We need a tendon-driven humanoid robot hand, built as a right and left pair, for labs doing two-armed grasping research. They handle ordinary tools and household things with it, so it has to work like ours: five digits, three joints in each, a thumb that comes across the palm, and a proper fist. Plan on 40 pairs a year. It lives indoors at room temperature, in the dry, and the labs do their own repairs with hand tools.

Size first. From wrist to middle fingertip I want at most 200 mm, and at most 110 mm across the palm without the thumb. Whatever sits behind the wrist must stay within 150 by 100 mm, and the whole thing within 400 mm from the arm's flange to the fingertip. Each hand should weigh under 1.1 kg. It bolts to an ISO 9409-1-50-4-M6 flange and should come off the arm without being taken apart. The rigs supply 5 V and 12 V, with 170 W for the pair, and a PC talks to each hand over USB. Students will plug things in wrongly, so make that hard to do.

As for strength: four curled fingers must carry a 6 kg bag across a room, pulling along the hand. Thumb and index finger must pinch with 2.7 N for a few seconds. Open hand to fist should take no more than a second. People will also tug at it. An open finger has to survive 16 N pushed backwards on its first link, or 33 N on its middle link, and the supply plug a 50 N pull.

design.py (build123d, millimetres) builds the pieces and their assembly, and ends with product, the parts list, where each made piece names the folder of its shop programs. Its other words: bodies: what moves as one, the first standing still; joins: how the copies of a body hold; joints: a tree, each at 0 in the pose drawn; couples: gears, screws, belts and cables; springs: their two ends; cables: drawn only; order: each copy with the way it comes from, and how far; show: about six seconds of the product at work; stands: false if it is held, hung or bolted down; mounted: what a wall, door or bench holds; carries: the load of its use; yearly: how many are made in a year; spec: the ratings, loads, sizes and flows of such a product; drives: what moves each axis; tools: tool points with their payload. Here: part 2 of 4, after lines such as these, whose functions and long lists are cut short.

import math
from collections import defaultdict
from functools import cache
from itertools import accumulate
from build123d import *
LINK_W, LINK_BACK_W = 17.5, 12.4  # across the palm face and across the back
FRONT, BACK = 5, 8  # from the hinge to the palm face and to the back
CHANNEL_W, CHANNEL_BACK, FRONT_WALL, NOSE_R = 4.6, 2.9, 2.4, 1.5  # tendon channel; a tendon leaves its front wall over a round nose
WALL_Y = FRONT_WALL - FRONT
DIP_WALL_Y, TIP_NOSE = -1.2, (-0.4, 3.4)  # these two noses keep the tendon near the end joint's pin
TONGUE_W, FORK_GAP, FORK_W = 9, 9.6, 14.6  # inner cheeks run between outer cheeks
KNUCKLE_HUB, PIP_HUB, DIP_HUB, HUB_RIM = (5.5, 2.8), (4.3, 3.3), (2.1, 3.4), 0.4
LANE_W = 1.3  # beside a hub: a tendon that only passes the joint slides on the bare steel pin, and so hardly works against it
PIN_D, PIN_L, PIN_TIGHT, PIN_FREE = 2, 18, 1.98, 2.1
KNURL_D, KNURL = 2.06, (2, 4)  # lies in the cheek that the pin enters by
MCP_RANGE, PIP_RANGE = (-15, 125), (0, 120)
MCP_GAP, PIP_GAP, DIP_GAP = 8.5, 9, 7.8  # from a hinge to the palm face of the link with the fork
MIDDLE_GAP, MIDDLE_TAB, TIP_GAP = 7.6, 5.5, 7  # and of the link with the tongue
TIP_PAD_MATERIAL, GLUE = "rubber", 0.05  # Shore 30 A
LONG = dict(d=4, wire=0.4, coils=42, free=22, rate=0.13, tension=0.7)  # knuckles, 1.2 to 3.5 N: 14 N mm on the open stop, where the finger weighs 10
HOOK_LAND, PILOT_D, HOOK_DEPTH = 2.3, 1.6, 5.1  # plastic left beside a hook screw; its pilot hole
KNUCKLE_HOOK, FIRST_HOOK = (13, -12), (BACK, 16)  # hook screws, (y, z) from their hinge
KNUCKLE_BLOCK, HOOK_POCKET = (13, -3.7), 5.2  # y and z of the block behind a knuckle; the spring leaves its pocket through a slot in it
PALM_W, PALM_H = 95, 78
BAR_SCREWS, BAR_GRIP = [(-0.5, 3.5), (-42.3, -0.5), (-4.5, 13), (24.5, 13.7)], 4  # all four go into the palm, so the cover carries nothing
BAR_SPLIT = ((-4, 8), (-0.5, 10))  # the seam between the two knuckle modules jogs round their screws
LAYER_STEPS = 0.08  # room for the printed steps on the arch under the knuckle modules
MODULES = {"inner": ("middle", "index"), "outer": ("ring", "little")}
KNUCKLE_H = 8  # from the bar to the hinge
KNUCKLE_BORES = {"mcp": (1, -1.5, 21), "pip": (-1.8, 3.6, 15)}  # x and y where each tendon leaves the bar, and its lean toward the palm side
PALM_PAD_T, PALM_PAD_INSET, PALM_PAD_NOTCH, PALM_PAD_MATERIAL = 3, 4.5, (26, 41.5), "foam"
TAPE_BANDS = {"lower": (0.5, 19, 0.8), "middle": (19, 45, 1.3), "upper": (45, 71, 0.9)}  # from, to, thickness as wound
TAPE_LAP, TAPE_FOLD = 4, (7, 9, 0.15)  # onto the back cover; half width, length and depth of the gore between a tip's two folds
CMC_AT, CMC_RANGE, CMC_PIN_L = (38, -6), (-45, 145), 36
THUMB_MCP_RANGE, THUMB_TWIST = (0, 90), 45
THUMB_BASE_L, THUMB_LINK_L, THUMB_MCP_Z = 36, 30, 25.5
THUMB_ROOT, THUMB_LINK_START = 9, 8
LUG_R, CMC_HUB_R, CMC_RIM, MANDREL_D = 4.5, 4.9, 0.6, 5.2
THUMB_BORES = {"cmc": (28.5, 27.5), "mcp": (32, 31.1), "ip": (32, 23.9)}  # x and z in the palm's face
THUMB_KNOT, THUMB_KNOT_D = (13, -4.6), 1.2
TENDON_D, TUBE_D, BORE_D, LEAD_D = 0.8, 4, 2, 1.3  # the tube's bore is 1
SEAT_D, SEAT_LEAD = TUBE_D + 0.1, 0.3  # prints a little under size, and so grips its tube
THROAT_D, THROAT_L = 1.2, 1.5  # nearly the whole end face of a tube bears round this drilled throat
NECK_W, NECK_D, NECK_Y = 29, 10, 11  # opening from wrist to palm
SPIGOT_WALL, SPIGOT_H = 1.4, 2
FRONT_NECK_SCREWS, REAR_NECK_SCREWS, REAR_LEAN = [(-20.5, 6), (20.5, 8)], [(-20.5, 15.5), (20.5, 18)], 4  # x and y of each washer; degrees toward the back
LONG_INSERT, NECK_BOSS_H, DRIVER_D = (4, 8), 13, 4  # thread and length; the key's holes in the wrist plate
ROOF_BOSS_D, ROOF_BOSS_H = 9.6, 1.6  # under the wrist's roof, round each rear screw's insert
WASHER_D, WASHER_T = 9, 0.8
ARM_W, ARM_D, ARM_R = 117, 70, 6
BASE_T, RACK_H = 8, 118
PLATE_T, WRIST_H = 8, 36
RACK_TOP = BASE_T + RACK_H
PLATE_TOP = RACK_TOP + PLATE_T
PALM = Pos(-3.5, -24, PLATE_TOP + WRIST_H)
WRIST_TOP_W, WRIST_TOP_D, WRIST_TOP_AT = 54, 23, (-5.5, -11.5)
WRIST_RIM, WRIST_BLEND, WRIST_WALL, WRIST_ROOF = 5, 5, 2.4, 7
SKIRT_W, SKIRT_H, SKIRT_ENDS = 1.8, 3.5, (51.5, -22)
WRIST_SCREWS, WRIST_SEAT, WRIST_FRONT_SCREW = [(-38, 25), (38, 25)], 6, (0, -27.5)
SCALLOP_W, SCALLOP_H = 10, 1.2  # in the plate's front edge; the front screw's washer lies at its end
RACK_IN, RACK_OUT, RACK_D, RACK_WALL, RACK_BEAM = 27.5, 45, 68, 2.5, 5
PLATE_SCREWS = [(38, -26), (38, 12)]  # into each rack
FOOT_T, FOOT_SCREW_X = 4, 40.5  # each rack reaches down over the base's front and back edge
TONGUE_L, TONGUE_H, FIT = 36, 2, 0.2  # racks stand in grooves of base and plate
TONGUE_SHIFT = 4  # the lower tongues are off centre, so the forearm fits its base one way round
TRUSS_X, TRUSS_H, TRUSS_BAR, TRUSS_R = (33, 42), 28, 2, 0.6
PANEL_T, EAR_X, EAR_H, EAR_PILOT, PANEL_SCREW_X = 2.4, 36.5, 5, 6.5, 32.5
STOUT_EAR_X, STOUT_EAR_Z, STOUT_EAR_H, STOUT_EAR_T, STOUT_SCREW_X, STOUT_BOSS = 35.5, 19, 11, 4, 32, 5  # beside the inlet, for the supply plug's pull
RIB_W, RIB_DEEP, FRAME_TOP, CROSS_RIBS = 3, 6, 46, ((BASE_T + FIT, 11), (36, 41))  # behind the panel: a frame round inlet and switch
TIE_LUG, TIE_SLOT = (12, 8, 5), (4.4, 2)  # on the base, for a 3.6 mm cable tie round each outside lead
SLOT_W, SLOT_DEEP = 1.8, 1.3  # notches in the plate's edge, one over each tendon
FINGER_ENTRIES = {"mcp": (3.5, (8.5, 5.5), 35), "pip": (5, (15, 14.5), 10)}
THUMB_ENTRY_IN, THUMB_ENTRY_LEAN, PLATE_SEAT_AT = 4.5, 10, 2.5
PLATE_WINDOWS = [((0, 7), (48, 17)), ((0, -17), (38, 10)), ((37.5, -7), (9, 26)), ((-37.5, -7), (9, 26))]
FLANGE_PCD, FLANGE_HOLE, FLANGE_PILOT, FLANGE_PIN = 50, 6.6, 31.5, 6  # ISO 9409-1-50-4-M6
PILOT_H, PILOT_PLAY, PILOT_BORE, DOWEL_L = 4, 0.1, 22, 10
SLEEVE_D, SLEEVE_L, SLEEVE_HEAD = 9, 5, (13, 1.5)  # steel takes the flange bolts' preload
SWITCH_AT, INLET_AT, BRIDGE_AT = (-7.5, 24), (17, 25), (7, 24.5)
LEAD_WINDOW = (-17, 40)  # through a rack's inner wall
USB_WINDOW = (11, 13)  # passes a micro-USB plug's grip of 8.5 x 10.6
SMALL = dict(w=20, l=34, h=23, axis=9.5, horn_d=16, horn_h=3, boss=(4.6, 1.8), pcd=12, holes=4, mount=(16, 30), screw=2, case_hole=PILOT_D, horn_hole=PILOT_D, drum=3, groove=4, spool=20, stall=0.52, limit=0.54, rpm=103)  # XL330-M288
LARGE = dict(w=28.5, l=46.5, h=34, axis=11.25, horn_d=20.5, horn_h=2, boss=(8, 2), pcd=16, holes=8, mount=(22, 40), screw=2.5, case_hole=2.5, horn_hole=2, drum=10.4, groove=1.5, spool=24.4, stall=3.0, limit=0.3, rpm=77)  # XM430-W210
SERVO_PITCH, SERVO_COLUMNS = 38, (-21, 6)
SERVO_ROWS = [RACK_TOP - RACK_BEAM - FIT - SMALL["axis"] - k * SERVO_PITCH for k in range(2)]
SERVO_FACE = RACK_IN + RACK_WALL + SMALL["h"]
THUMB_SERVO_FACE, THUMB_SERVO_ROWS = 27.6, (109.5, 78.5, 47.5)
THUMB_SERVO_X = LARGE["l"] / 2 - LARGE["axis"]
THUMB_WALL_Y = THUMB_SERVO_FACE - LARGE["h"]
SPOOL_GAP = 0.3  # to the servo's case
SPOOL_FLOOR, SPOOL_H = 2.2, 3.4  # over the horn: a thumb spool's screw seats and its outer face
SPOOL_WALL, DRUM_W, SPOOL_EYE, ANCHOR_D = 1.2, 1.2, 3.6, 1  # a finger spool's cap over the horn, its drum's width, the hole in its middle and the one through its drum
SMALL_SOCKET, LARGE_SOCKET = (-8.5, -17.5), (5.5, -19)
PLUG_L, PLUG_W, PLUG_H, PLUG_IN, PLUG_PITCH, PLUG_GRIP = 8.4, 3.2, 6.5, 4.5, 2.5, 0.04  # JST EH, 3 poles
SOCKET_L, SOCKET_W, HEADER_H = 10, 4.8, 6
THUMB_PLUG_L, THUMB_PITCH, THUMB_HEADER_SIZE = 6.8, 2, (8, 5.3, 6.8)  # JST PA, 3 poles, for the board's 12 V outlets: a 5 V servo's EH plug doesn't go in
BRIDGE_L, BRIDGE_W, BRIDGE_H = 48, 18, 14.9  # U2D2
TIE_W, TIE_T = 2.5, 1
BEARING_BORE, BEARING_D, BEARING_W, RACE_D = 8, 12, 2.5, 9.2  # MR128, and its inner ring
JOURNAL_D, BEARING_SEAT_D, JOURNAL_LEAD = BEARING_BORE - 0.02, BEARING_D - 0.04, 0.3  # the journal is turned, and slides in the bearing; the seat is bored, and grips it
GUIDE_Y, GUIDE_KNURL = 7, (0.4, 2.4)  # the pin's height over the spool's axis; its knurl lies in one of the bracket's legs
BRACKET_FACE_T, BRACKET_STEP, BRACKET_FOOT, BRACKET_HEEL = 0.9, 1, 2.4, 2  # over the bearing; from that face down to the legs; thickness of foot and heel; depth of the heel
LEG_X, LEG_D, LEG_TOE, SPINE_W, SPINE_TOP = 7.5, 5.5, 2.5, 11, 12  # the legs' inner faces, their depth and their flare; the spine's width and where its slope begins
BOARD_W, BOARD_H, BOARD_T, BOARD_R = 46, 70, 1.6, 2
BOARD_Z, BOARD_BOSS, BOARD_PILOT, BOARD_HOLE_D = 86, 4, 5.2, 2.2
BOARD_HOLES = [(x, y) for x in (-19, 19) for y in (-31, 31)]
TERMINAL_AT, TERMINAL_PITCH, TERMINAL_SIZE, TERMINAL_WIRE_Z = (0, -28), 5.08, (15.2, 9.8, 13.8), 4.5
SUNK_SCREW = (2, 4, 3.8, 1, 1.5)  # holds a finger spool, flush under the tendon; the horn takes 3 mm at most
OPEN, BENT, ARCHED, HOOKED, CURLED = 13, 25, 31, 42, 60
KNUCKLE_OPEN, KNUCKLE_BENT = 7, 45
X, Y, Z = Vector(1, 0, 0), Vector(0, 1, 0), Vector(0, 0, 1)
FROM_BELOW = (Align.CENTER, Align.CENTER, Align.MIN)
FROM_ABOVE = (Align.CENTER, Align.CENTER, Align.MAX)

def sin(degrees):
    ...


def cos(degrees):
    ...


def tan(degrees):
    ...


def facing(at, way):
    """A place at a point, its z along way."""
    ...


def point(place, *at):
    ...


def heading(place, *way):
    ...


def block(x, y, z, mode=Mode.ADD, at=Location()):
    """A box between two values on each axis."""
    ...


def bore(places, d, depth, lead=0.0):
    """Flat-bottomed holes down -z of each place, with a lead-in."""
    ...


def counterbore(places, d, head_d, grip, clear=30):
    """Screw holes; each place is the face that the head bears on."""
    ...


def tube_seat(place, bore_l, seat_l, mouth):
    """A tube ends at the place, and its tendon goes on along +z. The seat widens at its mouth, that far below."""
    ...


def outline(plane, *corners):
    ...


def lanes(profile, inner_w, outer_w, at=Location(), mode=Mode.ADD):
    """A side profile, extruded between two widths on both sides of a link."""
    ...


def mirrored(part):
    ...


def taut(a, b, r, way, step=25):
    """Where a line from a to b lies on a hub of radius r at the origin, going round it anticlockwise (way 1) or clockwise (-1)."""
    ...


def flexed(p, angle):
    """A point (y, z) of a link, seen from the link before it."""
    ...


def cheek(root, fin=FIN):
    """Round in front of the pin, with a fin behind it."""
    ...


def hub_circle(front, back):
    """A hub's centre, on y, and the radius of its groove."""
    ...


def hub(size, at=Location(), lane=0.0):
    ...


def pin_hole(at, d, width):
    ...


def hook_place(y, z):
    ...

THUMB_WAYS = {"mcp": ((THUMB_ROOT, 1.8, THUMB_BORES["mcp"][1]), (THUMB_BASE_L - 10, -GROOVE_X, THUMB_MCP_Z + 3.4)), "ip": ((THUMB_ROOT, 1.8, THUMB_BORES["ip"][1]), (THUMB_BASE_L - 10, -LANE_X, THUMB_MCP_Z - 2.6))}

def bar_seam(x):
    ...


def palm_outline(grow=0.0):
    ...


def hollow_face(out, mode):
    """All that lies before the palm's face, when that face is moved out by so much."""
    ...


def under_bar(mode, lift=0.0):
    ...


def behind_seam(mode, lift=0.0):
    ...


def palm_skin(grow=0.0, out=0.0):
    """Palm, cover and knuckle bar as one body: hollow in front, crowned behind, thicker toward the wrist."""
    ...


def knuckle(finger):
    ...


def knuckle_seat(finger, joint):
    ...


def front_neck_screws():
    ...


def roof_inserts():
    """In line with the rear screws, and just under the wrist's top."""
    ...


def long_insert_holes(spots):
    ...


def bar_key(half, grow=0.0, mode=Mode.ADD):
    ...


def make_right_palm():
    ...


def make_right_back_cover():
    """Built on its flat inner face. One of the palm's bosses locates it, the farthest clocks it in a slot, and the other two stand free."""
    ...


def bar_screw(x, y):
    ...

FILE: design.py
@cache
def knuckle_module(half):
    """Half of the knuckle bar, with the tongues of two fingers."""
    hook_y, hook_z = KNUCKLE_HOOK
    way = 1 if half == "inner" else -1
    front, back = [(x + way * FIT / 2, y) for x, y in BAR_SPLIT]
    hub_y, hub_r = hub_circle(*KNUCKLE_HUB)
    knee = hook_z + HOOK_LAND
    slot = outline(Plane.YZ, (hook_y - LONG["d"] / 2, knee), (2 * hook_y, knee), (2 * hook_y, 0), (BACK - 2, 0), (BACK - 2, -KNUCKLE_H))
    with BuildSketch(Plane.YZ) as brow:  # each cheek swells to the hub's size
        with Locations((hub_y, 0)):
            Circle(hub_r + HUB_RIM + 0.1)
    with BuildPart() as bar:
        add(palm_skin())
        under_bar(Mode.SUBTRACT, LAYER_STEPS)
        foot = Plane.XY.offset(bar_seam(way * PALM_W / 2) + 0.6)  # blunts the bar's pointed end
        extrude(outline(foot, (front[0], -20), front, back, (back[0], 40), (way * 60, 40), (way * 60, -20)), 40, dir=Z, mode=Mode.INTERSECT)
        bar_key(half)
        chamfer(bar.faces(Select.LAST).filter_by(Axis.Z).sort_by(Axis.Z)[0].edges(), 0.6)
        for finger in MODULES[half]:
            at = knuckle(finger)
            block((-LINK_W / 2, LINK_W / 2), (-8, BACK + 0.5), (-KNUCKLE_H, 0), Mode.SUBTRACT, at)
            block((-FORK_W / 2, FORK_W / 2), (3, BACK), (-KNUCKLE_H - 3, -KNUCKLE_H), at=at)  # the open finger stops here
            lanes(cheek(KNUCKLE_H + 3), CHANNEL_W, TONGUE_W, at * Rot(0, 180, 0))
            block((-TONGUE_W / 2, TONGUE_W / 2), (BACK - 1.2, KNUCKLE_BLOCK[0]), (-KNUCKLE_H - 3, KNUCKLE_BLOCK[1]), at=at)
            lanes(slot, 0, CHANNEL_W, at, Mode.SUBTRACT)
            with Locations(at * hook_place(*KNUCKLE_HOOK)):
                Cylinder(HOOK_POCKET / 2, BACK, align=FROM_BELOW, mode=Mode.SUBTRACT)
            block((-CHANNEL_W / 2, CHANNEL_W / 2), (hook_y, 2 * hook_y), (hook_z, knee), Mode.SUBTRACT, at)
            lanes(brow.sketch, CHANNEL_W, TONGUE_W, at)
            hub(KNUCKLE_HUB, at, LANE_W)
            pin_hole(at, PIN_FREE, TONGUE_W)
            bore([at * hook_place(*KNUCKLE_HOOK)], PILOT_D, HOOK_DEPTH)
            for joint in KNUCKLE_BORES:
                tube_seat(knuckle_seat(finger, joint), 5, 8, 4.4)
            with Locations(knuckle_seat(finger, "mcp") * Pos(0, 0, THROAT_L + 0.2)):  # the mouth flares, for this tendon swings with its finger
                Cone(THROAT_D / 2, BORE_D / 2 + 1, 3.2, align=FROM_BELOW, mode=Mode.SUBTRACT)
        counterbore([bar_screw(x, y) for x, y in BAR_SCREWS], 2.8, 5, BAR_GRIP + 0.5, clear=7)
    return bar.part


@cache
def make_right_palm_pad():
    with BuildPart() as pad:
        extrude(palm_outline(-PALM_PAD_INSET), 30, dir=Y)
        hollow_face(GLUE, Mode.INTERSECT)
        under_bar(Mode.INTERSECT, 1.5)
        block((PALM_PAD_NOTCH[0], 60), (-20, 10), (0, PALM_PAD_NOTCH[1]), Mode.SUBTRACT)
        thicken(pad.faces().sort_by(Axis.Y)[-1], -PALM_PAD_T, mode=Mode.REPLACE)
    return pad.part


@cache
def tape(band):
    """Friction tape across the pad and round the palm's edges; above the heel its ends lap onto the cover."""
    low, high, thick = TAPE_BANDS[band]
    with BuildPart() as bare_back:
        extrude(palm_outline(-TAPE_LAP), 60, dir=Y)
        behind_seam(Mode.INTERSECT)
    with BuildPart() as strip:
        add(palm_skin(thick, PALM_PAD_T + thick))
        add(palm_skin(GLUE, PALM_PAD_T + 2 * GLUE), mode=Mode.SUBTRACT)
        block((-60, 60 if band == "upper" else PALM_PAD_NOTCH[0]), (-20, 40), (low + GLUE, high), Mode.INTERSECT)
        if band == "lower":
            behind_seam(Mode.SUBTRACT, -0.5)
        else:
            add(bare_back.part, mode=Mode.SUBTRACT)
        if band == "upper":
            under_bar(Mode.INTERSECT, 4.5)
    return strip.part


def make_tape(side, band):
    return tape(band) if side == "right" else mirrored(tape(band))


def make_left_palm():
    return mirrored(make_right_palm())


def make_left_back_cover():
    return mirrored(make_right_back_cover())


def make_right_inner_knuckles():
    return knuckle_module("inner")


def make_right_outer_knuckles():
    return knuckle_module("outer")


def make_left_inner_knuckles():
    return mirrored(knuckle_module("inner"))


def make_left_outer_knuckles():
    return mirrored(knuckle_module("outer"))


def make_left_palm_pad():
    return mirrored(make_right_palm_pad())


# ======== Wrist and forearm ========


def spool_places():
    """Each tendon's servo (horn on z), and where that tendon enters the wrist plate from below."""
    places = {}
    for way, fingers in ((1, MODULES["inner"]), (-1, MODULES["outer"])):
        for column, (finger, y) in enumerate(zip(fingers, SERVO_COLUMNS)):
            for (joint, (inward, behind, lean)), z in zip(FINGER_ENTRIES.items(), SERVO_ROWS):
                servo = Location(Plane((way * SERVO_FACE, y, z), x_dir=way * Y, z_dir=way * X))
                places[finger, joint] = servo, Vector(way * (ARM_W / 2 - inward), y + behind[column], RACK_TOP)
    for joint, z, x in zip(("ip", "cmc", "mcp"), THUMB_SERVO_ROWS, (THUMB_SERVO_X + LARGE["drum"] + TENDON_D / 2, -3, -9)):
        places["thumb", joint] = Location(Plane((THUMB_SERVO_X, THUMB_SERVO_FACE, z), x_dir=Z, z_dir=Y)), Vector(x, ARM_D / 2 - THUMB_ENTRY_IN, RACK_TOP)
    return places


SERVOS = spool_places()


GUIDE_Z = SMALL["horn_h"] + SMALL["groove"] - (PIN_D + TENDON_D) / 2
GUIDE = facing((SMALL["w"] / 2, GUIDE_Y, GUIDE_Z), X)  # on a finger servo


def over_guide(tendon):
    """Where a finger's tendon lies on its guide pin: the run from the spool's axis, and y and z on the servo. Last comes its entry into the plate."""
    servo, entry = SERVOS[tendon]
    end, r = point(servo.inverse(), *entry), (PIN_D + TENDON_D) / 2 + 0.05
    way = [(-GUIDE_Y, r), *taut((-GUIDE_Y, r), (end.Y - GUIDE_Y, end.Z - GUIDE_Z), r, -1), (end.Y - GUIDE_Y, end.Z - GUIDE_Z)]
    return [(run, y + GUIDE_Y, z + GUIDE_Z) for run, (y, z) in zip(accumulate(map(math.dist, way, way[1:])), way[1:])]


def departure(tendon):
    """The middle of a spool's groove, the side that the tendon leaves it on, and its slant from upright, in degrees toward that side."""
    (servo, entry), size = SERVOS[tendon], LARGE if tendon[0] == "thumb" else SMALL
    centre, across = point(servo, 0, 0, size["horn_h"] + size["groove"]), heading(servo, 0, 0, 1).cross(Z)
    aside, rise = across.dot(entry - centre), entry.Z - centre.Z if size is LARGE else over_guide(tendon)[-1][0]
    slant = math.atan2(abs(aside), rise) - math.asin((size["drum"] + TENDON_D / 2) / math.hypot(aside, rise))
    return centre, across * math.copysign(1, aside), math.degrees(slant)


def plate_seat(tendon):
    """In line with its tendon, and leaning inward under the wrist's slope; z points down the tendon."""
    (servo, entry), (centre, beside, slant) = SERVOS[tendon], departure(tendon)
    lean = THUMB_ENTRY_LEAN if tendon[0] == "thumb" else FINGER_ENTRIES[tendon[1]][2]
    up = Z + beside * tan(slant) / cos(lean) - heading(servo, 0, 0, 1) * tan(lean)
    return facing(entry + up * PLATE_SEAT_AT, -up)


def along_seat(seat, *heights):
    """Heights in the plate as lengths along a leaning seat."""
    return [height / heading(seat, 0, 0, -1).Z for height in heights]


def case_holes(servo):
    w, l = servo["mount"]
    return [(x, servo["axis"] - servo["l"] / 2 + y) for x in (-w / 2, w / 2) for y in (-l / 2, l / 2)]


def case_screws(servo, other_way=False):
    """Behind the wall that the servo sits on: four for a large one, two across for a small one."""
    return [facing((-x if other_way else x, y, -servo["h"] - RACK_WALL), -Z) for x, y in case_holes(servo)[:: 1 if servo is LARGE else 3]]


def horn_holes(servo, count):
    return [(servo["pcd"] / 2 * cos(45 + 360 * k / count), servo["pcd"] / 2 * sin(45 + 360 * k / count)) for k in range(count)]


def wrist_section(z, wall=0.0):
    """The pyramid's outline at a height over the plate, less a wall."""
    t = min(max((z - WRIST_RIM) / (WRIST_H - WRIST_RIM), 0), 1)
    w, d = ARM_W + (WRIST_TOP_W - ARM_W) * t, ARM_D + (WRIST_TOP_D - ARM_D) * t
    with BuildSketch(Plane.XY.offset(PLATE_TOP + z)) as section:
        with Locations((WRIST_TOP_AT[0] * t, WRIST_TOP_AT[1] * t)):
            RectangleRounded(w - 3 * wall, d - 2.6 * wall, ARM_R - wall)
    return section.sketch


def skirt(inset):
    """The wrist's rim comes down over the plate at the sides and the back, and round the thumb's corner."""
    with BuildSketch(Plane.XY.offset(PLATE_TOP - SKIRT_H)) as rim:
        RectangleRounded(ARM_W, ARM_D, ARM_R)
        RectangleRounded(ARM_W - 2 * (SKIRT_W + inset), ARM_D - 2 * (SKIRT_W + inset), ARM_R - SKIRT_W, mode=Mode.SUBTRACT)
        with Locations((SKIRT_ENDS[0] - inset, SKIRT_ENDS[1] - inset)):
            Rectangle(ARM_W, ARM_D, align=Align.MAX, mode=Mode.SUBTRACT)
    return rim.sketch


@cache
def make_right_wrist():
    roof, neck = WRIST_H - WRIST_ROOF, PALM * Pos(0, NECK_Y, 0)
    with BuildPart() as room:
        loft([wrist_section(z, WRIST_WALL) for z in (0, WRIST_RIM, roof)], ruled=True)
        with Locations(*[(x, y, PLATE_TOP) for x, y in WRIST_SCREWS]):
            Cylinder(6.2, WRIST_H, align=FROM_BELOW, mode=Mode.SUBTRACT)
        block((-5.5, 5.5), (-ARM_D, WRIST_FRONT_SCREW[1] + 5), (PLATE_TOP, PLATE_TOP + WRIST_H), Mode.SUBTRACT)
        with Locations(*[PALM * Pos(x, y, -WRIST_ROOF) for x, y in REAR_NECK_SCREWS]):
            Cylinder(ROOF_BOSS_D / 2, ROOF_BOSS_H, align=FROM_ABOVE, mode=Mode.SUBTRACT)
    with BuildPart() as wrist:
        loft([wrist_section(z) for z in (0, WRIST_RIM, WRIST_H)], ruled=True)
        fillet([edge for edge in wrist.edges() if all(abs(v.Z - PLATE_TOP - WRIST_RIM) < 0.01 for v in edge.vertices())], WRIST_BLEND)
        add(room.part, mode=Mode.SUBTRACT)
        extrude(skirt(0), SKIRT_H, dir=Z)
        with BuildSketch(neck):
            RectangleRounded(NECK_W + 2 * SPIGOT_WALL, NECK_D + 2 * SPIGOT_WALL, 2 + SPIGOT_WALL)
        extrude(amount=SPIGOT_H)
        chamfer(wrist.faces().sort_by(Axis.Z)[-1].edges(), 0.4)
        with BuildSketch(neck):
            RectangleRounded(NECK_W, NECK_D, 2)
        extrude(amount=WRIST_ROOF + 1, both=True, mode=Mode.SUBTRACT)
        chamfer([edge for edge in wrist.edges(Select.LAST) if abs(edge.center().Z - PLATE_TOP - roof) < 0.01], 1.2)
        bore(front_neck_screws(), 4.5, WRIST_ROOF)
        bore([at * Pos(0, 0, 1) for at in roof_inserts()], LONG_INSERT[0] + 1, LONG_INSERT[1] + 3)
        counterbore([Pos(x, y, PLATE_TOP + WRIST_SEAT) for x, y in WRIST_SCREWS], 4.5, 8.4, WRIST_SEAT)
        long_insert_holes([facing((*WRIST_FRONT_SCREW, PLATE_TOP), -Z)])
    return wrist.part


def both_racks(screws):
    return [(way * x, y) for way in (1, -1) for x, y in screws]


def rack_grooves(low, shift=0):
    """Seats for the tongues of the two finger racks."""
    z, long = (low, low + TONGUE_H + FIT), TONGUE_L / 2 + FIT
    for way in (1, -1):
        block((way * (RACK_IN - FIT), way * (RACK_IN + RACK_WALL + FIT)), (shift - long, shift + long), z, Mode.SUBTRACT)


FRONT_SCREW = facing((*WRIST_FRONT_SCREW, RACK_TOP + SCALLOP_H), -Z)


@cache
def make_right_wrist_plate():
    with BuildPart() as plate:
        with BuildSketch(Plane.XY.offset(RACK_TOP)):
            RectangleRounded(ARM_W, ARM_D, ARM_R)
        extrude(amount=PLATE_T)
        extrude(skirt(FIT), SKIRT_H, dir=Z, mode=Mode.SUBTRACT)
        with BuildSketch(Plane.XY.offset(RACK_TOP)):  # windows let the servos' heat rise
            for at, size in PLATE_WINDOWS:
                with Locations(at):
                    RectangleRounded(*size, 3)
        extrude(amount=PLATE_T, mode=Mode.SUBTRACT)
        rack_grooves(RACK_TOP)
        for tendon, (servo, entry) in SERVOS.items():
            out = heading(servo, 0, 0, 1)
            edge = (ARM_D if tendon[0] == "thumb" else ARM_W) / 2 - entry.dot(out)
            block((edge - SLOT_DEEP, edge), (-SLOT_W / 2, SLOT_W / 2), (0, PLATE_T - SKIRT_H), Mode.SUBTRACT, Location(Plane(entry, x_dir=out, z_dir=Z)))
            seat = plate_seat(tendon)
            tube_seat(seat, *along_seat(seat, PLATE_SEAT_AT + 1, PLATE_T, PLATE_T - PLATE_SEAT_AT - SEAT_LEAD))
        counterbore([Pos(x, y, RACK_TOP + 4) for x, y in both_racks(PLATE_SCREWS)], 3.4, 6.2, 4)
        bore([Pos(x, y, PLATE_TOP) for x, y in WRIST_SCREWS], 5, PLATE_T)
        counterbore([FRONT_SCREW], 4.5, WASHER_D + 0.6, PLATE_T)
        with BuildSketch(Plane.XZ.offset(ARM_D / 2)):
            with BuildLine():
                arc = ThreePointArc((-SCALLOP_W / 2, RACK_TOP), (0, RACK_TOP + SCALLOP_H - FIT), (SCALLOP_W / 2, RACK_TOP))
                Line(arc @ 1, arc @ 0)
            make_face()
        extrude(amount=ARM_D / 2 + WRIST_FRONT_SCREW[1], dir=Y, mode=Mode.SUBTRACT)
        bore([Pos(at.position.X, at.position.Y, PLATE_TOP) for at in front_neck_screws()], DRIVER_D, PLATE_T)
    return plate.part


def make_left_wrist():
    return mirrored(make_right_wrist())


def make_left_wrist_plate():
    return mirrored(make_right_wrist_plate())


EAR_ROWS = {-1: [RACK_TOP - EAR_H], 1: [BASE_T, RACK_TOP - EAR_H]}  # the small ears of the front panel (way -1) and of the thumb rack (way 1)


def ear_screws(way):
    return [facing((x, way * RACK_D / 2, z + EAR_H / 2), way * Y) for x in (-PANEL_SCREW_X, PANEL_SCREW_X) for z in EAR_ROWS[way]]


def stout_screw(way, depth=0.0):
    return facing((way * STOUT_SCREW_X, depth - RACK_D / 2, STOUT_EAR_Z), -Y)


def stout_ears(grow=0.0, mode=Mode.ADD):
    wide, high = STOUT_EAR_X + grow, STOUT_EAR_H / 2 + grow
    block((-wide, wide), (-RACK_D / 2, STOUT_EAR_T - RACK_D / 2), (STOUT_EAR_Z - high, STOUT_EAR_Z + high), mode)


def ear_pilots():
    return [at * Pos(0, 0, -PANEL_T) for way in (1, -1) for at in ear_screws(way) if at.position.X > 0]


def ears(way):
    for z in EAR_ROWS[way]:
        block((-EAR_X, EAR_X), (way * RACK_D / 2, way * (RACK_D / 2 - PANEL_T)), (z + FIT, z + EAR_H - FIT))


BRIDGE = Location(Plane((RACK_IN + RACK_WALL, *BRIDGE_AT), x_dir=Z, z_dir=X))


@cache
def make_servo_rack():
    """Holds four finger servos, horns outward; it stands on the +x side of either forearm."""
    deep, inside = (RACK_IN + RACK_WALL, RACK_OUT), RACK_D / 2 - RACK_WALL
    across = (SERVO_COLUMNS[0] - SMALL["w"] / 2 - FIT, SERVO_COLUMNS[1] + SMALL["w"] / 2 + FIT)
    gap = (SERVO_COLUMNS[0] + SMALL["w"] / 2, SERVO_COLUMNS[1] - SMALL["w"] / 2)
    cellar = SERVO_ROWS[1] + SMALL["axis"] - SERVO_PITCH
    (x0, x1), bar = TRUSS_X, TRUSS_BAR
    with BuildPart() as rack:
        block((RACK_IN, RACK_OUT), (-RACK_D / 2, RACK_D / 2), (BASE_T, RACK_TOP))
        block((RACK_IN, RACK_IN + RACK_WALL), (-TONGUE_L / 2, TONGUE_L / 2), (RACK_TOP, RACK_TOP + TONGUE_H))
        block((RACK_IN, RACK_IN + RACK_WALL), (TONGUE_SHIFT - TONGUE_L / 2, TONGUE_SHIFT + TONGUE_L / 2), (BASE_T - TONGUE_H, BASE_T))
        for end in (rack.faces().sort_by(Axis.Z)[0], rack.faces().sort_by(Axis.Z)[-1]):
            chamfer(end.edges(), 0.4)
        for way in (1, -1):  # feet
            block((RACK_IN, RACK_OUT), (way * (RACK_D / 2 - FOOT_T), way * RACK_D / 2), (FIT, BASE_T))
            chamfer(rack.faces(Select.LAST).sort_by(Axis.Z)[0].edges().filter_by(Axis.X), 0.6)
            bore(base_screws(way)[:1], 3.4, FOOT_T)
        for z in SERVO_ROWS:
            block(deep, across, (z + SMALL["axis"] - SMALL["l"] - FIT, z + SMALL["axis"] + FIT), Mode.SUBTRACT)
        block(deep, (across[0], inside), (BASE_T + RACK_BEAM, cellar), Mode.SUBTRACT)  # for the bridge and the leads
        block(deep, gap, (cellar, SERVO_ROWS[0]), Mode.SUBTRACT)
        block(deep, (across[1] + 2, inside), (cellar, RACK_TOP - RACK_BEAM), Mode.SUBTRACT)
        for z in SERVO_ROWS:
            block(deep, (across[1], inside), (z + SMALL_SOCKET[0] - 7, z + SMALL_SOCKET[0] + 6), Mode.SUBTRACT)
        block((RACK_IN, RACK_OUT), (LEAD_WINDOW[0] - 8, LEAD_WINDOW[0] + 7), (LEAD_WINDOW[1] - 8, LEAD_WINDOW[1] + 6), Mode.SUBTRACT)
        for y in (-RACK_D / 2, inside):
            with BuildSketch(Plane.XZ.offset(-y + 0.5)) as truss:  # three windows for each servo
                with Locations(*[(0, RACK_TOP - 9 - k * SERVO_PITCH) for k in range(len(SERVO_ROWS))]):
                    Polygon((x1, 0), (x0, 0), (x1, -8), align=None)
                    Polygon((x0, -4 - bar), (x0, 4 + bar - TRUSS_H), (x1, -TRUSS_H / 2), align=None)
                    Polygon((x1, 8 - TRUSS_H), (x0, -TRUSS_H), (x1, -TRUSS_H), align=None)
                fillet(truss.vertices(), TRUSS_R)
                with Locations(*[(SERVO_FACE + SMALL_SOCKET[1], z + SMALL_SOCKET[0]) for z in SERVO_ROWS]):
                    Rectangle(SOCKET_W + 0.6, SOCKET_L + 0.4)
            extrude(amount=-RACK_WALL - 1, mode=Mode.SUBTRACT)
        seat = (BASE_T, STOUT_EAR_Z + STOUT_EAR_H / 2 + RACK_WALL)  # for the panel's stout ear and its insert
        block((RACK_IN, RACK_OUT), (-RACK_D / 2, STOUT_EAR_T + 2 - RACK_D / 2), seat)
        block((RACK_IN, EAR_X), (-RACK_D / 2, STOUT_EAR_T + STOUT_BOSS - RACK_D / 2), seat)
        stout_ears(FIT, Mode.SUBTRACT)
        bore([stout_screw(1, STOUT_EAR_T)], 4, STOUT_BOSS)
        for way in (1, -1):  # a stop at each end of the bridge takes the USB plug's push and pull
            block((-7, 5), (way * (BRIDGE_L / 2 + FIT), way * (BRIDGE_L / 2 + 2.4)), (0, 4), at=BRIDGE)
            block((way * BRIDGE_W / 2, way * (BRIDGE_W / 2 + TIE_T + 0.6)), (-TIE_W / 2 - 0.4, TIE_W / 2 + 0.4), (-RACK_WALL, 0), Mode.SUBTRACT, BRIDGE)  # for the bridge's cable tie
            for z in EAR_ROWS[way]:
                block((RACK_IN, EAR_X + FIT), (way * RACK_D, way * (RACK_D / 2 - PANEL_T)), (z, z + EAR_H), Mode.SUBTRACT)
        with BuildSketch(Plane.XZ.offset(1 - inside)) as window:  # for the USB plug, through wall and stop
            with Locations((BRIDGE.position.X + BRIDGE_H / 2, BRIDGE_AT[1])):
                Rectangle(*USB_WINDOW)
            chamfer(window.vertices(), 1.5)
        extrude(amount=-RACK_WALL - 1, mode=Mode.SUBTRACT)
        bore(ear_pilots(), PILOT_D, EAR_PILOT)
        bore([Pos(x, y, RACK_TOP) for x, y in PLATE_SCREWS], 4, RACK_BEAM)
        bore([servo * at for servo, entry in SERVOS.values() if entry.X > RACK_OUT for at in case_screws(SMALL)], 2.4, RACK_WALL)
    return rack.part


def make_mirrored_servo_rack():
    return mirrored(make_servo_rack())


def make_thumb_rack():
    """Carries the thumb servos. With their spools taken off, tendons and all, and their leads unplugged at the bus board, it draws out to the back and lays the finger servos' screws bare"""
    half, wide, inside, pocket = RACK_IN - 2.2, RACK_IN - FIT, LARGE["l"] / 2 + FIT, LARGE["w"] / 2 + FIT
    front, face, back = THUMB_WALL_Y - RACK_WALL, THUMB_SERVO_FACE - 1, RACK_D / 2
    low, bed, spools = BASE_T + FIT, THUMB_SERVO_ROWS[-1] - pocket, THUMB_SERVO_X + LARGE["spool"] / 2 + 0.5
    flank = [(half, front), (half, face - 8), (wide, face - 5), (wide, back)]  # narrow where it passes the finger servos' screw heads
    with BuildPart() as rack:
        extrude(outline(Plane.XY.offset(low), *flank, *[(-x, y) for x, y in flank[::-1]]), RACK_TOP - low, dir=Z)
        chamfer(rack.faces().sort_by(Axis.Y)[0].edges(), 0.4)
        ears(1)
        for z in THUMB_SERVO_ROWS:  # the ledges between the pockets take the tendons' pull up to the wrist plate
            block((-inside, inside), (THUMB_WALL_Y, back), (z - pocket, z + pocket), Mode.SUBTRACT)
        block((-14, 14), (THUMB_WALL_Y + 6, back), (bed, RACK_TOP), Mode.SUBTRACT)  # air rises between them
        block((-spools, spools), (face, back), (bed, RACK_TOP), Mode.SUBTRACT)
        block((-inside, inside), (front, back - PANEL_T), (low, bed), Mode.SUBTRACT)  # for the switch, the supply wires and the flange's bolts
        with BuildSketch(Plane.XZ.offset(-front)):  # windows for the plugs and for air
            with Locations(*[(0, z) for z in THUMB_SERVO_ROWS]):
                Polygon((-18, -6), (-14, -10), (14, -10), (18, -6), (18, 2), (9, 11), (-9, 11), (-18, 2), align=None)
        extrude(amount=-RACK_WALL, mode=Mode.SUBTRACT)
        bore([SERVOS["thumb", joint][0] * at for joint in THUMB_BORES for at in case_screws(LARGE)], 2.9, RACK_WALL)
        bore(ear_screws(1), 2.3, PANEL_T)
    return rack.part

def base_screws(way, depth=0.0):
    """Through the racks' feet, from the front (way -1) or from the back (way 1)."""
    return [facing((x, way * (RACK_D / 2 - depth), BASE_T / 2), way * Y) for x in (FOOT_SCREW_X, -FOOT_SCREW_X)]


def flange_bolts():
    return [Rot(0, 0, 45 + 90 * k) * Pos(FLANGE_PCD / 2, 0, SLEEVE_L) for k in range(4)]


FLANGE_DOWEL = facing((0, FLANGE_PCD / 2, 0), -Z)


def make_base():
    """Bolts to a robot's flange, ISO 9409-1-50-4-M6, by spigot, dowel and four sleeves, and stays there. The finished hand is set on it and held by four screws from outside"""
    with BuildPart() as base:
        with BuildSketch():
            RectangleRounded(2 * RACK_OUT + 4, ARM_D, ARM_R / 2)
        extrude(amount=BASE_T)
        chamfer(base.faces().sort_by(Axis.Z)[-1].edges(), 0.5)
        Cylinder((FLANGE_PILOT - PILOT_PLAY) / 2, PILOT_H, align=FROM_ABOVE)
        chamfer(base.faces().sort_by(Axis.Z)[0].edges(), 0.6)
        bore([Pos(0, 0, BASE_T)], PILOT_BORE, BASE_T + PILOT_H, lead=0.5)
        bore([FLANGE_DOWEL], FLANGE_PIN - 0.03, BASE_T, lead=0.3)
        counterbore(flange_bolts(), SLEEVE_D, SLEEVE_HEAD[0] + 0.6, SLEEVE_L, clear=BASE_T - SLEEVE_L)
        for way in (1, -1):
            for side in (1, -1):  # seats for the racks' feet
                block((side * (RACK_IN - FIT), side * ARM_W), (way * (RACK_D / 2 - FOOT_T - GLUE), way * ARM_D), (0, BASE_T), Mode.SUBTRACT)
            bore(base_screws(way, FOOT_T + GLUE), 4, 6)
        rack_grooves(BASE_T - TONGUE_H - FIT, TONGUE_SHIFT)
        wide, long, thick = TIE_LUG
        for x, way in ((INLET_AT[0], -1), (0, 1)):  # the supply lead is tied under its inlet and the USB lead at the back, so a tug ends in the base
            block((x - wide / 2, x + wide / 2), (way * (ARM_D / 2 - 1), way * (ARM_D / 2 + long)), (BASE_T - thick, BASE_T))
            with Locations((x, way * (ARM_D + long) / 2, BASE_T)):
                Box(*TIE_SLOT, thick, align=FROM_ABOVE, mode=Mode.SUBTRACT)
    return base.part


PANEL_BACK = PANEL_T - RACK_D / 2
BOARD = Location(Plane((0, PANEL_BACK + BOARD_BOSS, BOARD_Z), x_dir=-X, z_dir=Y))
INLET = Location(Plane((INLET_AT[0], -RACK_D / 2, INLET_AT[1]), x_dir=Z, z_dir=-Y))
INLET_BODY, INLET_SCREWS, INLET_WALL = (20, 9), 26, 5
SWITCH = Location(Plane((SWITCH_AT[0], -RACK_D / 2, SWITCH_AT[1]), x_dir=X, z_dir=-Y))
SWITCH_RIM, SWITCH_CUT, SWITCH_DEPTH, SWITCH_TILT = (31, 25, 2.2), (28.5, 22), 17, 8
SWITCH_TABS, SWITCH_TAB_L = [(x, y) for y in (-5.5, 5.5) for x in (0, 10)], 9


def board_screws(lift):
    return [BOARD * Pos(x, y, lift) for x, y in BOARD_HOLES]


def inlet_screws(lift):
    return [INLET * Pos(x, 0, lift) for x in (-INLET_SCREWS / 2, INLET_SCREWS / 2)]


def make_front_panel():
    """Carries inlet, switch and bus board, so the whole supply is wired on the bench and comes away with it."""
    thick, half = (-RACK_D / 2, PANEL_BACK), RACK_IN - FIT
    with BuildPart() as panel:
        block((-half, half), thick, (BASE_T + FIT, RACK_TOP - FIT))
        ears(-1)
        for way in (1, -1):  # a rib runs up each side, under the bus board and inside the finger servos' screw heads
            block((way * (half - RIB_W - 1), way * half), (thick[0], PANEL_BACK + RIB_DEEP), (BASE_T + FIT, FRAME_TOP))
            block((way * (half - RIB_W - 3), way * (half - 2.3)), (thick[0], PANEL_BACK + BOARD_BOSS - 2 * FIT), (CROSS_RIBS[1][0], RACK_TOP - FIT))
        for span in CROSS_RIBS:
            block((-half, half), (thick[0], PANEL_BACK + RIB_DEEP), span)
        stout_ears()
        block((-half + RIB_W + 1, half - RIB_W - 1), (PANEL_BACK, 0), (CROSS_RIBS[0][1], CROSS_RIBS[1][0]), Mode.SUBTRACT)
        bore([stout_screw(way) for way in (1, -1)], 3.4, STOUT_EAR_T)
        with Locations(*board_screws(0)):
            Cylinder(2.8, BOARD_BOSS, align=FROM_ABOVE)
        bore(board_screws(0), PILOT_D, BOARD_PILOT)
        with Locations(*inlet_screws(0)):
            Cylinder(2.5, INLET_WALL, align=FROM_ABOVE)
        bore(inlet_screws(0), PILOT_D, PANEL_T + RIB_DEEP)
        block(*[(-size / 2 - FIT, size / 2 + FIT) for size in INLET_BODY], (-PANEL_T - RIB_DEEP, 0), Mode.SUBTRACT, INLET)
        bore(ear_screws(-1), 2.3, PANEL_T)
        block((-SWITCH_CUT[0] / 2 - 0.3, SWITCH_CUT[0] / 2 + 0.3), (-SWITCH_CUT[1] / 2, SWITCH_CUT[1] / 2), (-PANEL_T, 0), Mode.SUBTRACT, SWITCH)
    return panel.part


SPOOL_DRUM = [SMALL["horn_h"] + SMALL["groove"] + way * DRUM_W / 2 for way in (-1, 1)]  # z of a finger spool's drum
SPOOL_ANCHOR = Rot(0, 0, 135) * facing((SMALL["drum"], 0, sum(SPOOL_DRUM) / 2), X)
SPOOL_CAP_R, BEARING_Z = SMALL["horn_d"] / 2 + FIT + SPOOL_WALL, SPOOL_DRUM[1] + FIT
SPOOL_TOP, BRACKET_FACE = BEARING_Z + BEARING_W - FIT, BEARING_Z + BEARING_W + BRACKET_FACE_T


def make_finger_spool():
    """A cap over the horn carries a drum so small that a finger's stroke takes most of the servo's turn, and beyond it the journal. The tendon goes
    in through the drum and is knotted in the eye, and a dead half turn spares the knot. Drum"""
    journal, drum, web, seat = JOURNAL_D / 2, SMALL["drum"], SMALL["horn_h"], SMALL["horn_d"] / 2 + FIT
    (low, high), floor, (d, length, head_d, head_h, key) = SPOOL_DRUM, web + SPOOL_WALL, SUNK_SCREW
    top, recess, boss = SPOOL_TOP, SMALL["boss"][0] / 2 + 2 * FIT, web + SMALL["boss"][1] + FIT
    cap = [(BORE_D / 2, boss), (recess, boss), (recess, web), (seat, web), (seat, SPOOL_GAP + 0.3), (seat + 0.3, SPOOL_GAP), (SPOOL_CAP_R, SPOOL_GAP), (SPOOL_CAP_R, floor - 0.7), (seat - 0.6, floor)]
    waist = [(drum + low - floor, floor), (drum, low), (drum, high), (journal, high), (journal, top - JOURNAL_LEAD), (journal - JOURNAL_LEAD, top), (SPOOL_EYE / 2, top), (SPOOL_EYE / 2, high + FIT), (BORE_D / 2, high + FIT)]
    with BuildPart() as part:
        revolve(outline(Plane.XZ, *cap, *waist), Axis.Z)
        screws = [Pos(x, y, floor) for x, y in horn_holes(SMALL, 4)[::2]]
        counterbore(screws, d + 0.3, head_d + 0.4, SPOOL_WALL, clear=low - floor)
        with Locations(*screws):
            Cone(d / 2, d / 2 + head_h, head_h, align=FROM_ABOVE, mode=Mode.SUBTRACT)
        bore([SPOOL_ANCHOR * Pos(0, 0, 1)], ANCHOR_D, drum + 1)
    return part.part


def bracket_screws():
    return [Pos(x, y, BRACKET_FOOT) for x, y in case_holes(SMALL)[::2]]


def make_spool_bracket():
    """Stands on the servo's face and hooks under its lower end, so the tendon's pull doesn't hang on the two screws; sideways it centres itself on the
    journal."""
    half, top, end = SMALL["w"] / 2, SMALL["axis"], SMALL["axis"] - SMALL["l"]
    shoulder, rim, holes = BEARING_Z + BEARING_W, SMALL["spool"] / 2, horn_holes(SMALL, 4)
    face, back = BRACKET_FACE, BRACKET_FACE - BRACKET_STEP
    leg = outline(Plane.YZ, (top, 0), (top, back), (top - LEG_D, back), (top - LEG_D, 0))
    spine = outline(Plane.YZ, (0, 0), (0, back), (-SPINE_TOP, back), (-SPINE_TOP - back, 0))
    with BuildPart() as bracket:
        with BuildSketch(Plane.XY.offset(BEARING_Z)):
            Circle(rim)
        extrude(amount=face - BEARING_Z)
        chamfer(bracket.faces().sort_by(Axis.Z)[-1].edges(), 0.4)
        lanes(leg, 2 * LEG_X, 2 * half)
        block((-half, half), (top - LEG_D, top), (BEARING_Z, back))
        for way in (1, -1):
            extrude(outline(Plane.XZ.offset(-top), (way * LEG_X, 0), (way * LEG_X, LEG_TOE), (way * (LEG_X - LEG_TOE), 0)), LEG_D, dir=-Y)
        lanes(spine, 0, SPINE_W)
        block((-half, half), (end, -SPINE_TOP), (0, BRACKET_FOOT))
        block((-half, half), (end - BRACKET_FOOT, end), (-BRACKET_HEEL, BRACKET_FOOT))
        chamfer(bracket.faces().sort_by(Axis.Z)[0].edges(), 0.4)
        Cylinder(SPOOL_CAP_R + 2 * FIT, BEARING_Z, align=FROM_BELOW, mode=Mode.SUBTRACT)
        bore([facing((0, 0, BEARING_Z), -Z)], BEARING_SEAT_D, BEARING_W, lead=0.3)
        bore([facing((0, 0, shoulder), -Z)], (BEARING_D + RACE_D) / 2, FIT)  # only the outer ring bears on the shoulder
        bore([Pos(0, 0, face)], SPOOL_EYE, BRACKET_FACE_T)
        for spots, d in ((holes[::2], SUNK_SCREW[2]), (holes[1::2], BORE_D)):  # the bearing is pushed out through these
            bore([Pos(x, y, face) for x, y in spots], d, BRACKET_FACE_T)
        pin_hole(Pos(0, GUIDE_Y, GUIDE_Z), PIN_TIGHT, 2 * half)
        bore(bracket_screws(), 2.4, BRACKET_FOOT)
    return bracket.part


def make_thumb_spool():
    """Sits over the horn. The tendon is knotted through the side of a free hole, and one dead turn on the drum spares the knot."""
    servo = LARGE
    rim, drum, web, seat = servo["spool"] / 2, servo["drum"], servo["horn_h"], servo["horn_d"] / 2 + FIT
    low, high, floor, top = web + servo["groove"] - TENDON_D / 2, web + servo["groove"] + TENDON_D / 2, web + SPOOL_FLOOR, web + SPOOL_H
    recess = servo["boss"][0] / 2 + 2 * FIT  # clears the boss in the middle of the horn
    with BuildPart() as part:
        with BuildSketch(Plane.XZ):
            with BuildLine():
                Polyline((recess, web), (seat, web), (seat, SPOOL_GAP + 0.3), (seat + 0.3, SPOOL_GAP), (rim, SPOOL_GAP), (rim, low - (rim - drum)), (drum, low), (drum, high), (rim, high), (rim, top), (1.8, top), (1.8, floor), (recess, floor), close=True)
            make_face()
        revolve(axis=Axis.Z)
        holes = horn_holes(servo, 4)
        counterbore([Pos(x, y, floor) for x, y in holes[::2]], 2.3, 4.2, SPOOL_FLOOR)
        bore([Pos(x, y, top) for x, y in holes[1::2]], BORE_D, SPOOL_H)
        block((servo["pcd"] / 2, drum + 0.3), (-0.6, 0.6), (low - 0.4, high), Mode.SUBTRACT, Rot(0, 0, 135))
    return part.part


def make_bus_board():
    with BuildPart() as board:
        with BuildSketch():
            RectangleRounded(BOARD_W, BOARD_H, BOARD_R)
            with Locations(*BOARD_HOLES):
                Circle(BOARD_HOLE_D / 2, mode=Mode.SUBTRACT)
        extrude(amount=BOARD_T)
    return board.part


# ======== Bought parts ========

HORN_STUB = (9, 3)
SMALL_SOCKETS = [Location(Plane((way * SMALL["w"] / 2, *SMALL_SOCKET), x_dir=Y, z_dir=way * X)) for way in (1, -1)]
LARGE_SOCKETS = [Location(Plane((way * LARGE_SOCKET[0], LARGE_SOCKET[1], -LARGE["h"]), x_dir=Y, z_dir=-Z)) for way in (1, -1)]
BRIDGE_SOCKET = Location(Plane((0, BRIDGE_L / 2, BRIDGE_H / 2), x_dir=X, z_dir=Y))


def plug_room(at, length=PLUG_L):
    half = (PLUG_W - PLUG_GRIP) / 2
    block((-length / 2, length / 2), (-half, half), (-PLUG_IN, 0), Mode.SUBTRACT, at)


def servo_case(servo):
    w, l, h = servo["w"], servo["l"], servo["h"]
    with BuildPart() as case:
        with BuildSketch():
            with Locations((0, servo["axis"] - l / 2)):
                RectangleRounded(w, l, 2)
        extrude(amount=-h)
        chamfer(case.faces().sort_by(Axis.Z)[-1].edges(), 0.4)
        bore([Pos(0, 0, 0)], HORN_STUB[0] + 0.06, HORN_STUB[1])
        bore([Pos(x, y, 0) for x, y in case_holes(servo)], servo["screw"] + 0.8, 1.2)
        bore([facing((x, y, -h), -Z) for x, y in case_holes(servo)], servo["case_hole"], 6.2)
        if servo is SMALL:
            bore([Pos(x, y, 0) for x, y in case_holes(servo)], servo["case_hole"], 6.2)  # it takes screws from either face
            block((-w / 2, w / 2), (SMALL_SOCKET[0] - SOCKET_L / 2, SMALL_SOCKET[0] + SOCKET_L / 2), (SMALL_SOCKET[1] - SOCKET_W / 2, SMALL_SOCKET[1] + SOCKET_W / 2), Mode.SUBTRACT)
        else:
            for at in LARGE_SOCKETS:
                plug_room(at)
    return case.part


def servo_horn(servo):
    with BuildPart() as horn:
        with Locations((0, 0, 0.2)):
            Cylinder(servo["horn_d"] / 2, servo["horn_h"] - 0.2, align=FROM_BELOW)
            Cylinder(HORN_STUB[0] / 2, HORN_STUB[1] + 0.15, align=FROM_ABOVE)
        with Locations((0, 0, servo["horn_h"])):  # the horn's own screw, which on the large one lies in a raised hub
            Cylinder(servo["boss"][0] / 2, servo["boss"][1], align=FROM_BELOW)
        for turn in (0, 90):
            block((-1.4, 1.4), (-0.3, 0.3), (1, 2), Mode.SUBTRACT, Pos(0, 0, servo["horn_h"]) * Rot(0, 0, turn))
        bore([Pos(x, y, servo["horn_h"]) for x, y in horn_holes(servo, servo["holes"])], servo["horn_hole"], servo["horn_h"])
    return horn.part


def make_servo_sockets():
    with BuildPart() as sockets:
        with Locations((0, *SMALL_SOCKET)):
            Box(SMALL["w"], SOCKET_L, SOCKET_W)
        for at in SMALL_SOCKETS:
            plug_room(at)
    return sockets.part


def make_plug(length=PLUG_L, pitch=PLUG_PITCH):
    """JST EHR-3 or PAP-03V-S; z = 0 is the mouth of its socket."""
    with BuildPart() as plug:
        block((-length / 2, length / 2), (-PLUG_W / 2, PLUG_W / 2), (-PLUG_IN, PLUG_H - PLUG_IN))
        chamfer(plug.faces().sort_by(Axis.Z)[0].edges(), 0.4)
        bore([Pos(x, 0, PLUG_H - PLUG_IN) for x in (-pitch, 0, pitch)], LEAD_D + 0.2, 1.5)
    return plug.part


def make_header():
    """JST B3B-EH-A, standing on z = 0."""
    with BuildPart() as header:
        Box(SOCKET_L, SOCKET_W - 0.4, HEADER_H, align=FROM_BELOW)
        plug_room(Pos(0, 0, HEADER_H))
    return header.part


def make_thumb_header():
    """JST B03B-PASK, standing on z = 0."""
    with BuildPart() as header:
        Box(*THUMB_HEADER_SIZE, align=FROM_BELOW)
        plug_room(Pos(0, 0, THUMB_HEADER_SIZE[2]), THUMB_PLUG_L)
    return header.part


def make_terminal():
    """Three screw terminals; the wires come in from -y."""
    long, deep, high = TERMINAL_SIZE
    poles = (-TERMINAL_PITCH, 0, TERMINAL_PITCH)
    with BuildPart() as terminal:
        Box(long, deep, high, align=FROM_BELOW)
        bore([facing((x, -deep / 2, TERMINAL_WIRE_Z), -Y) for x in poles], 3, deep - 2)
        bore([Pos(x, 0, high) for x in poles], 3.6, 2.5)
    return terminal.part


def make_bridge():
    with BuildPart() as bridge:
        with BuildSketch():
            RectangleRounded(BRIDGE_W, BRIDGE_L, 1.5)
        extrude(amount=BRIDGE_H)
        plug_room(BRIDGE_SOCKET)
        block((-3.8, 3.8), (-BRIDGE_L / 2, 5 - BRIDGE_L / 2), (6, 8.8), Mode.SUBTRACT)  # micro-USB
    return bridge.part


def make_cable_tie():
    """Drawn tight round the bridge and the wall behind it, with its tail cut off."""
    with BuildPart() as tie:
        with BuildSketch(Plane.XZ):
            with Locations((0, (BRIDGE_H - RACK_WALL) / 2)):
                RectangleRounded(BRIDGE_W + 2 * TIE_T, BRIDGE_H + RACK_WALL + 2 * TIE_T, TIE_T)
                Rectangle(BRIDGE_W, BRIDGE_H + RACK_WALL, mode=Mode.SUBTRACT)
        extrude(amount=TIE_W / 2, both=True)
        block((BRIDGE_W / 2, BRIDGE_W / 2 + 3.4), (-2.3, 2.3), (BRIDGE_H - 4.4, BRIDGE_H))
    return tie.part


INLET_PITCH, INLET_DEPTH = 5.5, 12


def make_inlet():
    with BuildPart() as inlet:
        with BuildSketch():
            RectangleRounded(INLET_SCREWS + 6, INLET_BODY[1] + 3, 3)
        extrude(amount=2)
        with BuildSketch():
            RectangleRounded(*INLET_BODY, 1)
        extrude(amount=-INLET_DEPTH + 3)
        with BuildSketch(Plane.XY.offset(2)):  # keyed mouth
            Polygon((-8.8, -3.3), (8.8, -3.3), (8.8, 1.5), (7, 3.3), (-7, 3.3), (-8.8, 1.5), align=None)
        extrude(amount=-8, mode=Mode.SUBTRACT)
        with Locations(*[(k * INLET_PITCH, 0, -INLET_DEPTH) for k in (-1, 0, 1)]):
            Cylinder(1.75, INLET_DEPTH, align=FROM_BELOW)
        bore([Pos(x, 0, 2) for x in (-INLET_SCREWS / 2, INLET_SCREWS / 2)], 2.3, 2)
    return inlet.part


def make_switch_housing():
    (long, wide, rim), (cut_l, cut_w) = SWITCH_RIM, SWITCH_CUT
    with BuildPart() as housing:
        Box(long, wide, rim, align=FROM_BELOW)
        fillet(housing.edges().filter_by(Axis.Z), 1)
        chamfer(housing.faces().sort_by(Axis.Z)[-1].edges(), 0.5)
        Box(cut_l - 0.3, cut_w - 0.3, SWITCH_DEPTH, align=FROM_ABOVE)
        with BuildSketch(Plane.XZ):  # snap wedges
            end = cut_l / 2 - 0.2
            Polygon((end, -0.8), (end, -SWITCH_DEPTH * 0.65), (end + 0.95, -3.4), align=None)
            mirror(about=Plane.YZ)
        extrude(amount=cut_w * 0.22, both=True)
        with Locations((0, 0, -2.5 - long / 10)):
            Box(cut_l - 2.3, cut_w - 1.7, long, align=FROM_BELOW, mode=Mode.SUBTRACT)
        with Locations(Location((0, 0, rim / 2), (90, 0, 0))):
            Cylinder(0.65, cut_w - 0.8, mode=Mode.SUBTRACT)
        with Locations(*[(x, y, -SWITCH_DEPTH) for x, y in SWITCH_TABS]):
            Box(0.8, 6.3, SWITCH_TAB_L, align=FROM_ABOVE)
    return housing.part


def make_switch_rocker():
    r, top = SWITCH_CUT[0] / 2 - 1.3, SWITCH_RIM[2] / 2 + 0.3
    with BuildPart() as rocker:
        with BuildSketch(Plane.XZ):
            Circle(r)
            Polygon((0, top), (-r, top + r * tan(SWITCH_TILT)), (-r, -2), (r, -2), (r, top + r * tan(SWITCH_TILT)), align=None, mode=Mode.INTERSECT)
        extrude(amount=SWITCH_CUT[1] / 2 - 1, both=True)
        with Locations(Rot(90, 0, 0)):
            Cylinder(0.6, SWITCH_CUT[1] - 0.9)
    return rocker.part


def make_screw(d, length, head_d, head_h, key):
    """The head bears on z = 0."""
    with BuildPart() as screw:
        Cylinder(head_d / 2, head_h, align=FROM_BELOW)
        fillet(screw.faces().sort_by(Axis.Z)[-1].edges(), head_h * (0.1 if head_h >= d else 0.7))
        Cylinder(d / 2, length, align=FROM_ABOVE)
        chamfer(screw.faces().sort_by(Axis.Z)[0].edges(), 0.12 * d)
        with BuildSketch(Plane.XY.offset(head_h)):
            RegularPolygon(key / 2, 6, major_radius=False)
        extrude(amount=-0.55 * head_h, mode=Mode.SUBTRACT)
    return screw.part


def make_sunk_screw(d, length, head_d, head_h, key):
    """Countersunk; the head's top is z = 0."""
    land = head_h - (head_d - d) / 2
    with BuildPart() as screw:
        revolve(outline(Plane.XZ, (0, 0), (head_d / 2, 0), (head_d / 2, -land), (d / 2, -head_h), (d / 2, 0.12 * d - length), (0.38 * d, -length), (0, -length)), Axis.Z)
        with BuildSketch():
            RegularPolygon(key / 2, 6, major_radius=False)
        extrude(amount=-0.8 * head_h, mode=Mode.SUBTRACT)
    return screw.part


def make_washer_screw(*sizes):
    """Its captive washer bears on z = 0."""
    with BuildPart() as screw:
        add(Pos(0, 0, WASHER_T) * make_screw(*sizes))
        Cylinder(WASHER_D / 2, WASHER_T, align=FROM_BELOW)
    return screw.part


def make_insert(d, length):
    with BuildPart() as insert:
        Cylinder(d / 2 + 0.5, length, align=FROM_ABOVE)
        Cylinder(d / 2, length, align=FROM_ABOVE, mode=Mode.SUBTRACT)
    return insert.part


def make_sleeve():
    """Its head bears on z = 0."""
    with BuildPart() as sleeve:
        Cylinder(SLEEVE_D / 2, SLEEVE_L, align=FROM_ABOVE)
        chamfer(sleeve.faces().sort_by(Axis.Z)[0].edges(), 0.3)
        Cylinder(SLEEVE_HEAD[0] / 2, SLEEVE_HEAD[1], align=FROM_BELOW)
        bore([Pos(0, 0, SLEEVE_HEAD[1])], FLANGE_HOLE, SLEEVE_L + SLEEVE_HEAD[1])
    return sleeve.part


def make_dowel():
    with BuildPart() as dowel:
        Cylinder(FLANGE_PIN / 2, DOWEL_L, align=FROM_BELOW)
        chamfer(dowel.edges().filter_by(GeomType.CIRCLE), 0.6)
    return dowel.part


def make_bearing_ring(inside, outside):
    with BuildPart() as ring:
        Cylinder(outside / 2, BEARING_W, align=FROM_BELOW)
        Cylinder(inside / 2, BEARING_W, align=FROM_BELOW, mode=Mode.SUBTRACT)
    return ring.part


def make_pin(length, knurl=KNURL):
    with BuildPart() as pin:
        Cylinder(PIN_D / 2, length, align=FROM_BELOW)
        chamfer(pin.edges().filter_by(GeomType.CIRCLE), 0.2)
        with Locations((0, 0, knurl[0])):
            Cylinder(KNURL_D / 2, knurl[1] - knurl[0], align=FROM_BELOW)
    return pin.part


# ======== Putting a hand together ========

# With a friction of 0.1 on the guide pin and 0.05 in the tube, a knuckle's tendon (35 and at most 235 degrees) keeps 0.77 of its pull, a shared one (8 and 305) 0.76.
STEADY, TUBE_GIVES = 0.2, 0.75  # share of the stall torque that a servo gives without overheating; share of the pull that is left after guide pin and tube
PINCH_KG, PAYLOAD_KG = 0.28, 6
TENDON_Y = WALL_Y + TENDON_D / 2 + 0.1  # where a tendon lies on a link's front wall
BARE_PIN = (PIN_D / 2, PIN_D / 2, False)
THUMB_EXITS = {joint: (THUMB_MCP_Z - b[2], b[0] - THUMB_BASE_L) for joint, (a, b) in THUMB_WAYS.items()}
SPANS = {  # the tendon that closes each joint: its last point before and its first after it, the hub and whether that turns, its way round, the range
    "mcp": ((KNUCKLE_BORES["mcp"][1], -KNUCKLE_H), (WALL_Y, MCP_GAP), (*KNUCKLE_HUB, False), -1, MCP_RANGE),
    "pip": ((WALL_Y, -PIP_GAP), (WALL_Y, MIDDLE_TAB), (*PIP_HUB, True), -1, PIP_RANGE),
    "dip": ((DIP_WALL_Y, -DIP_GAP), TIP_NOSE, (*DIP_HUB, True), -1, PIP_RANGE),
    "thumb cmc": ((THUMB_BORES["cmc"][0] - CMC_AT[0], -CMC_AT[1]), (THUMB_ROOT, THUMB_KNOT[1]), (CMC_HUB_R, CMC_HUB_R, False), 1, [-end for end in CMC_RANGE]),
    "thumb mcp": (THUMB_EXITS["mcp"], (WALL_Y, THUMB_LINK_START), (*PIP_HUB, True), -1, THUMB_MCP_RANGE),
    "thumb ip": ((WALL_Y, -DIP_GAP), TIP_NOSE, (*DIP_HUB, True), -1, PIP_RANGE),
}
PASSES = {"pip": "mcp", "mcp": "cmc", "ip": "mcp"}  # the joint that a tendon crosses last on its way
# Each lead has a loop, so that the front panel comes 50 mm out with all plugs in
THUMB_LOOPS = {"ip": (9, 1, 70), "cmc": (-4, -12, 66)}  # x down, x up, lowest z
LOOP_R, LOOP_RISE = 4, 3  # the other leads rise past their sockets and turn back
LANE_Y, SUPPLY_D = -13.6, 2.6  # the leads rise between thumb rack and bus board
SUPPLY_POLES = {"red": -1, "black": 0, "yellow": 1}  # 5 V, ground and 12 V, along x of the inlet and of the board, the same on both hands
SPRING_NAMES = {OPEN: "open", BENT: "bent", KNUCKLE_OPEN: "open", KNUCKLE_BENT: "bent", ARCHED: "arched", HOOKED: "hooked", CURLED: "curled"}
TUBE_WAYS = {  # column and row in the neck, straight run under the wrist's roof, offset from the neck in the palm, straight run into the seat
    ("little", "mcp"): (-3, 1, 0, (0, 3, 16), 4),
    ("little", "pip"): (-2, 1, 4, (-2, 0, 38), 4),
    ("ring", "pip"): (-3, -1, 0, (-2, -1, 37), 4),
    ("ring", "mcp"): (-2, -1, 3, (-1, 0, 43), 4),
    ("middle", "mcp"): (0, -1, 16, (-2, 0, 40), 5),
    ("middle", "pip"): (1, -1, 6, (-2, 0, 38), 13),
    ("index", "pip"): (2, -1, 3, (-2, -2, 36), 8),
    ("index", "mcp"): (3, -1, 0, (-2, -4, 34), 4),
    ("thumb", "mcp"): (-1, 1, 0, (0, 0, 18), 14),
    ("thumb", "cmc"): (0, 1, 0, (0, 0, 12), 11),
    ("thumb", "ip"): (1, 1, 0, (0, 0, 5), 12),
}

places, bodies = defaultdict(list), {"frame": []}
joins, joints, couples, drives, springs, cables, tools, carries, order, mounted = ([] for _ in range(10))


def crossing(a, b, hub_size, way, angle, step=25):
    """A tendon's points from a, before a joint, over its hub, to b in the link that stands at that angle."""
    front, back, turns = hub_size
    y, r = hub_circle(front, back)
    (cy, cz), end = flexed((y, 0), angle * turns), flexed(b, angle)
    wrapped = taut((a[0] - cy, a[1] - cz), (end[0] - cy, end[1] - cz), r + TENDON_D / 2 + 0.1, way, step)
    return [a, *[(p[0] + cy, p[1] + cz) for p in wrapped], end]
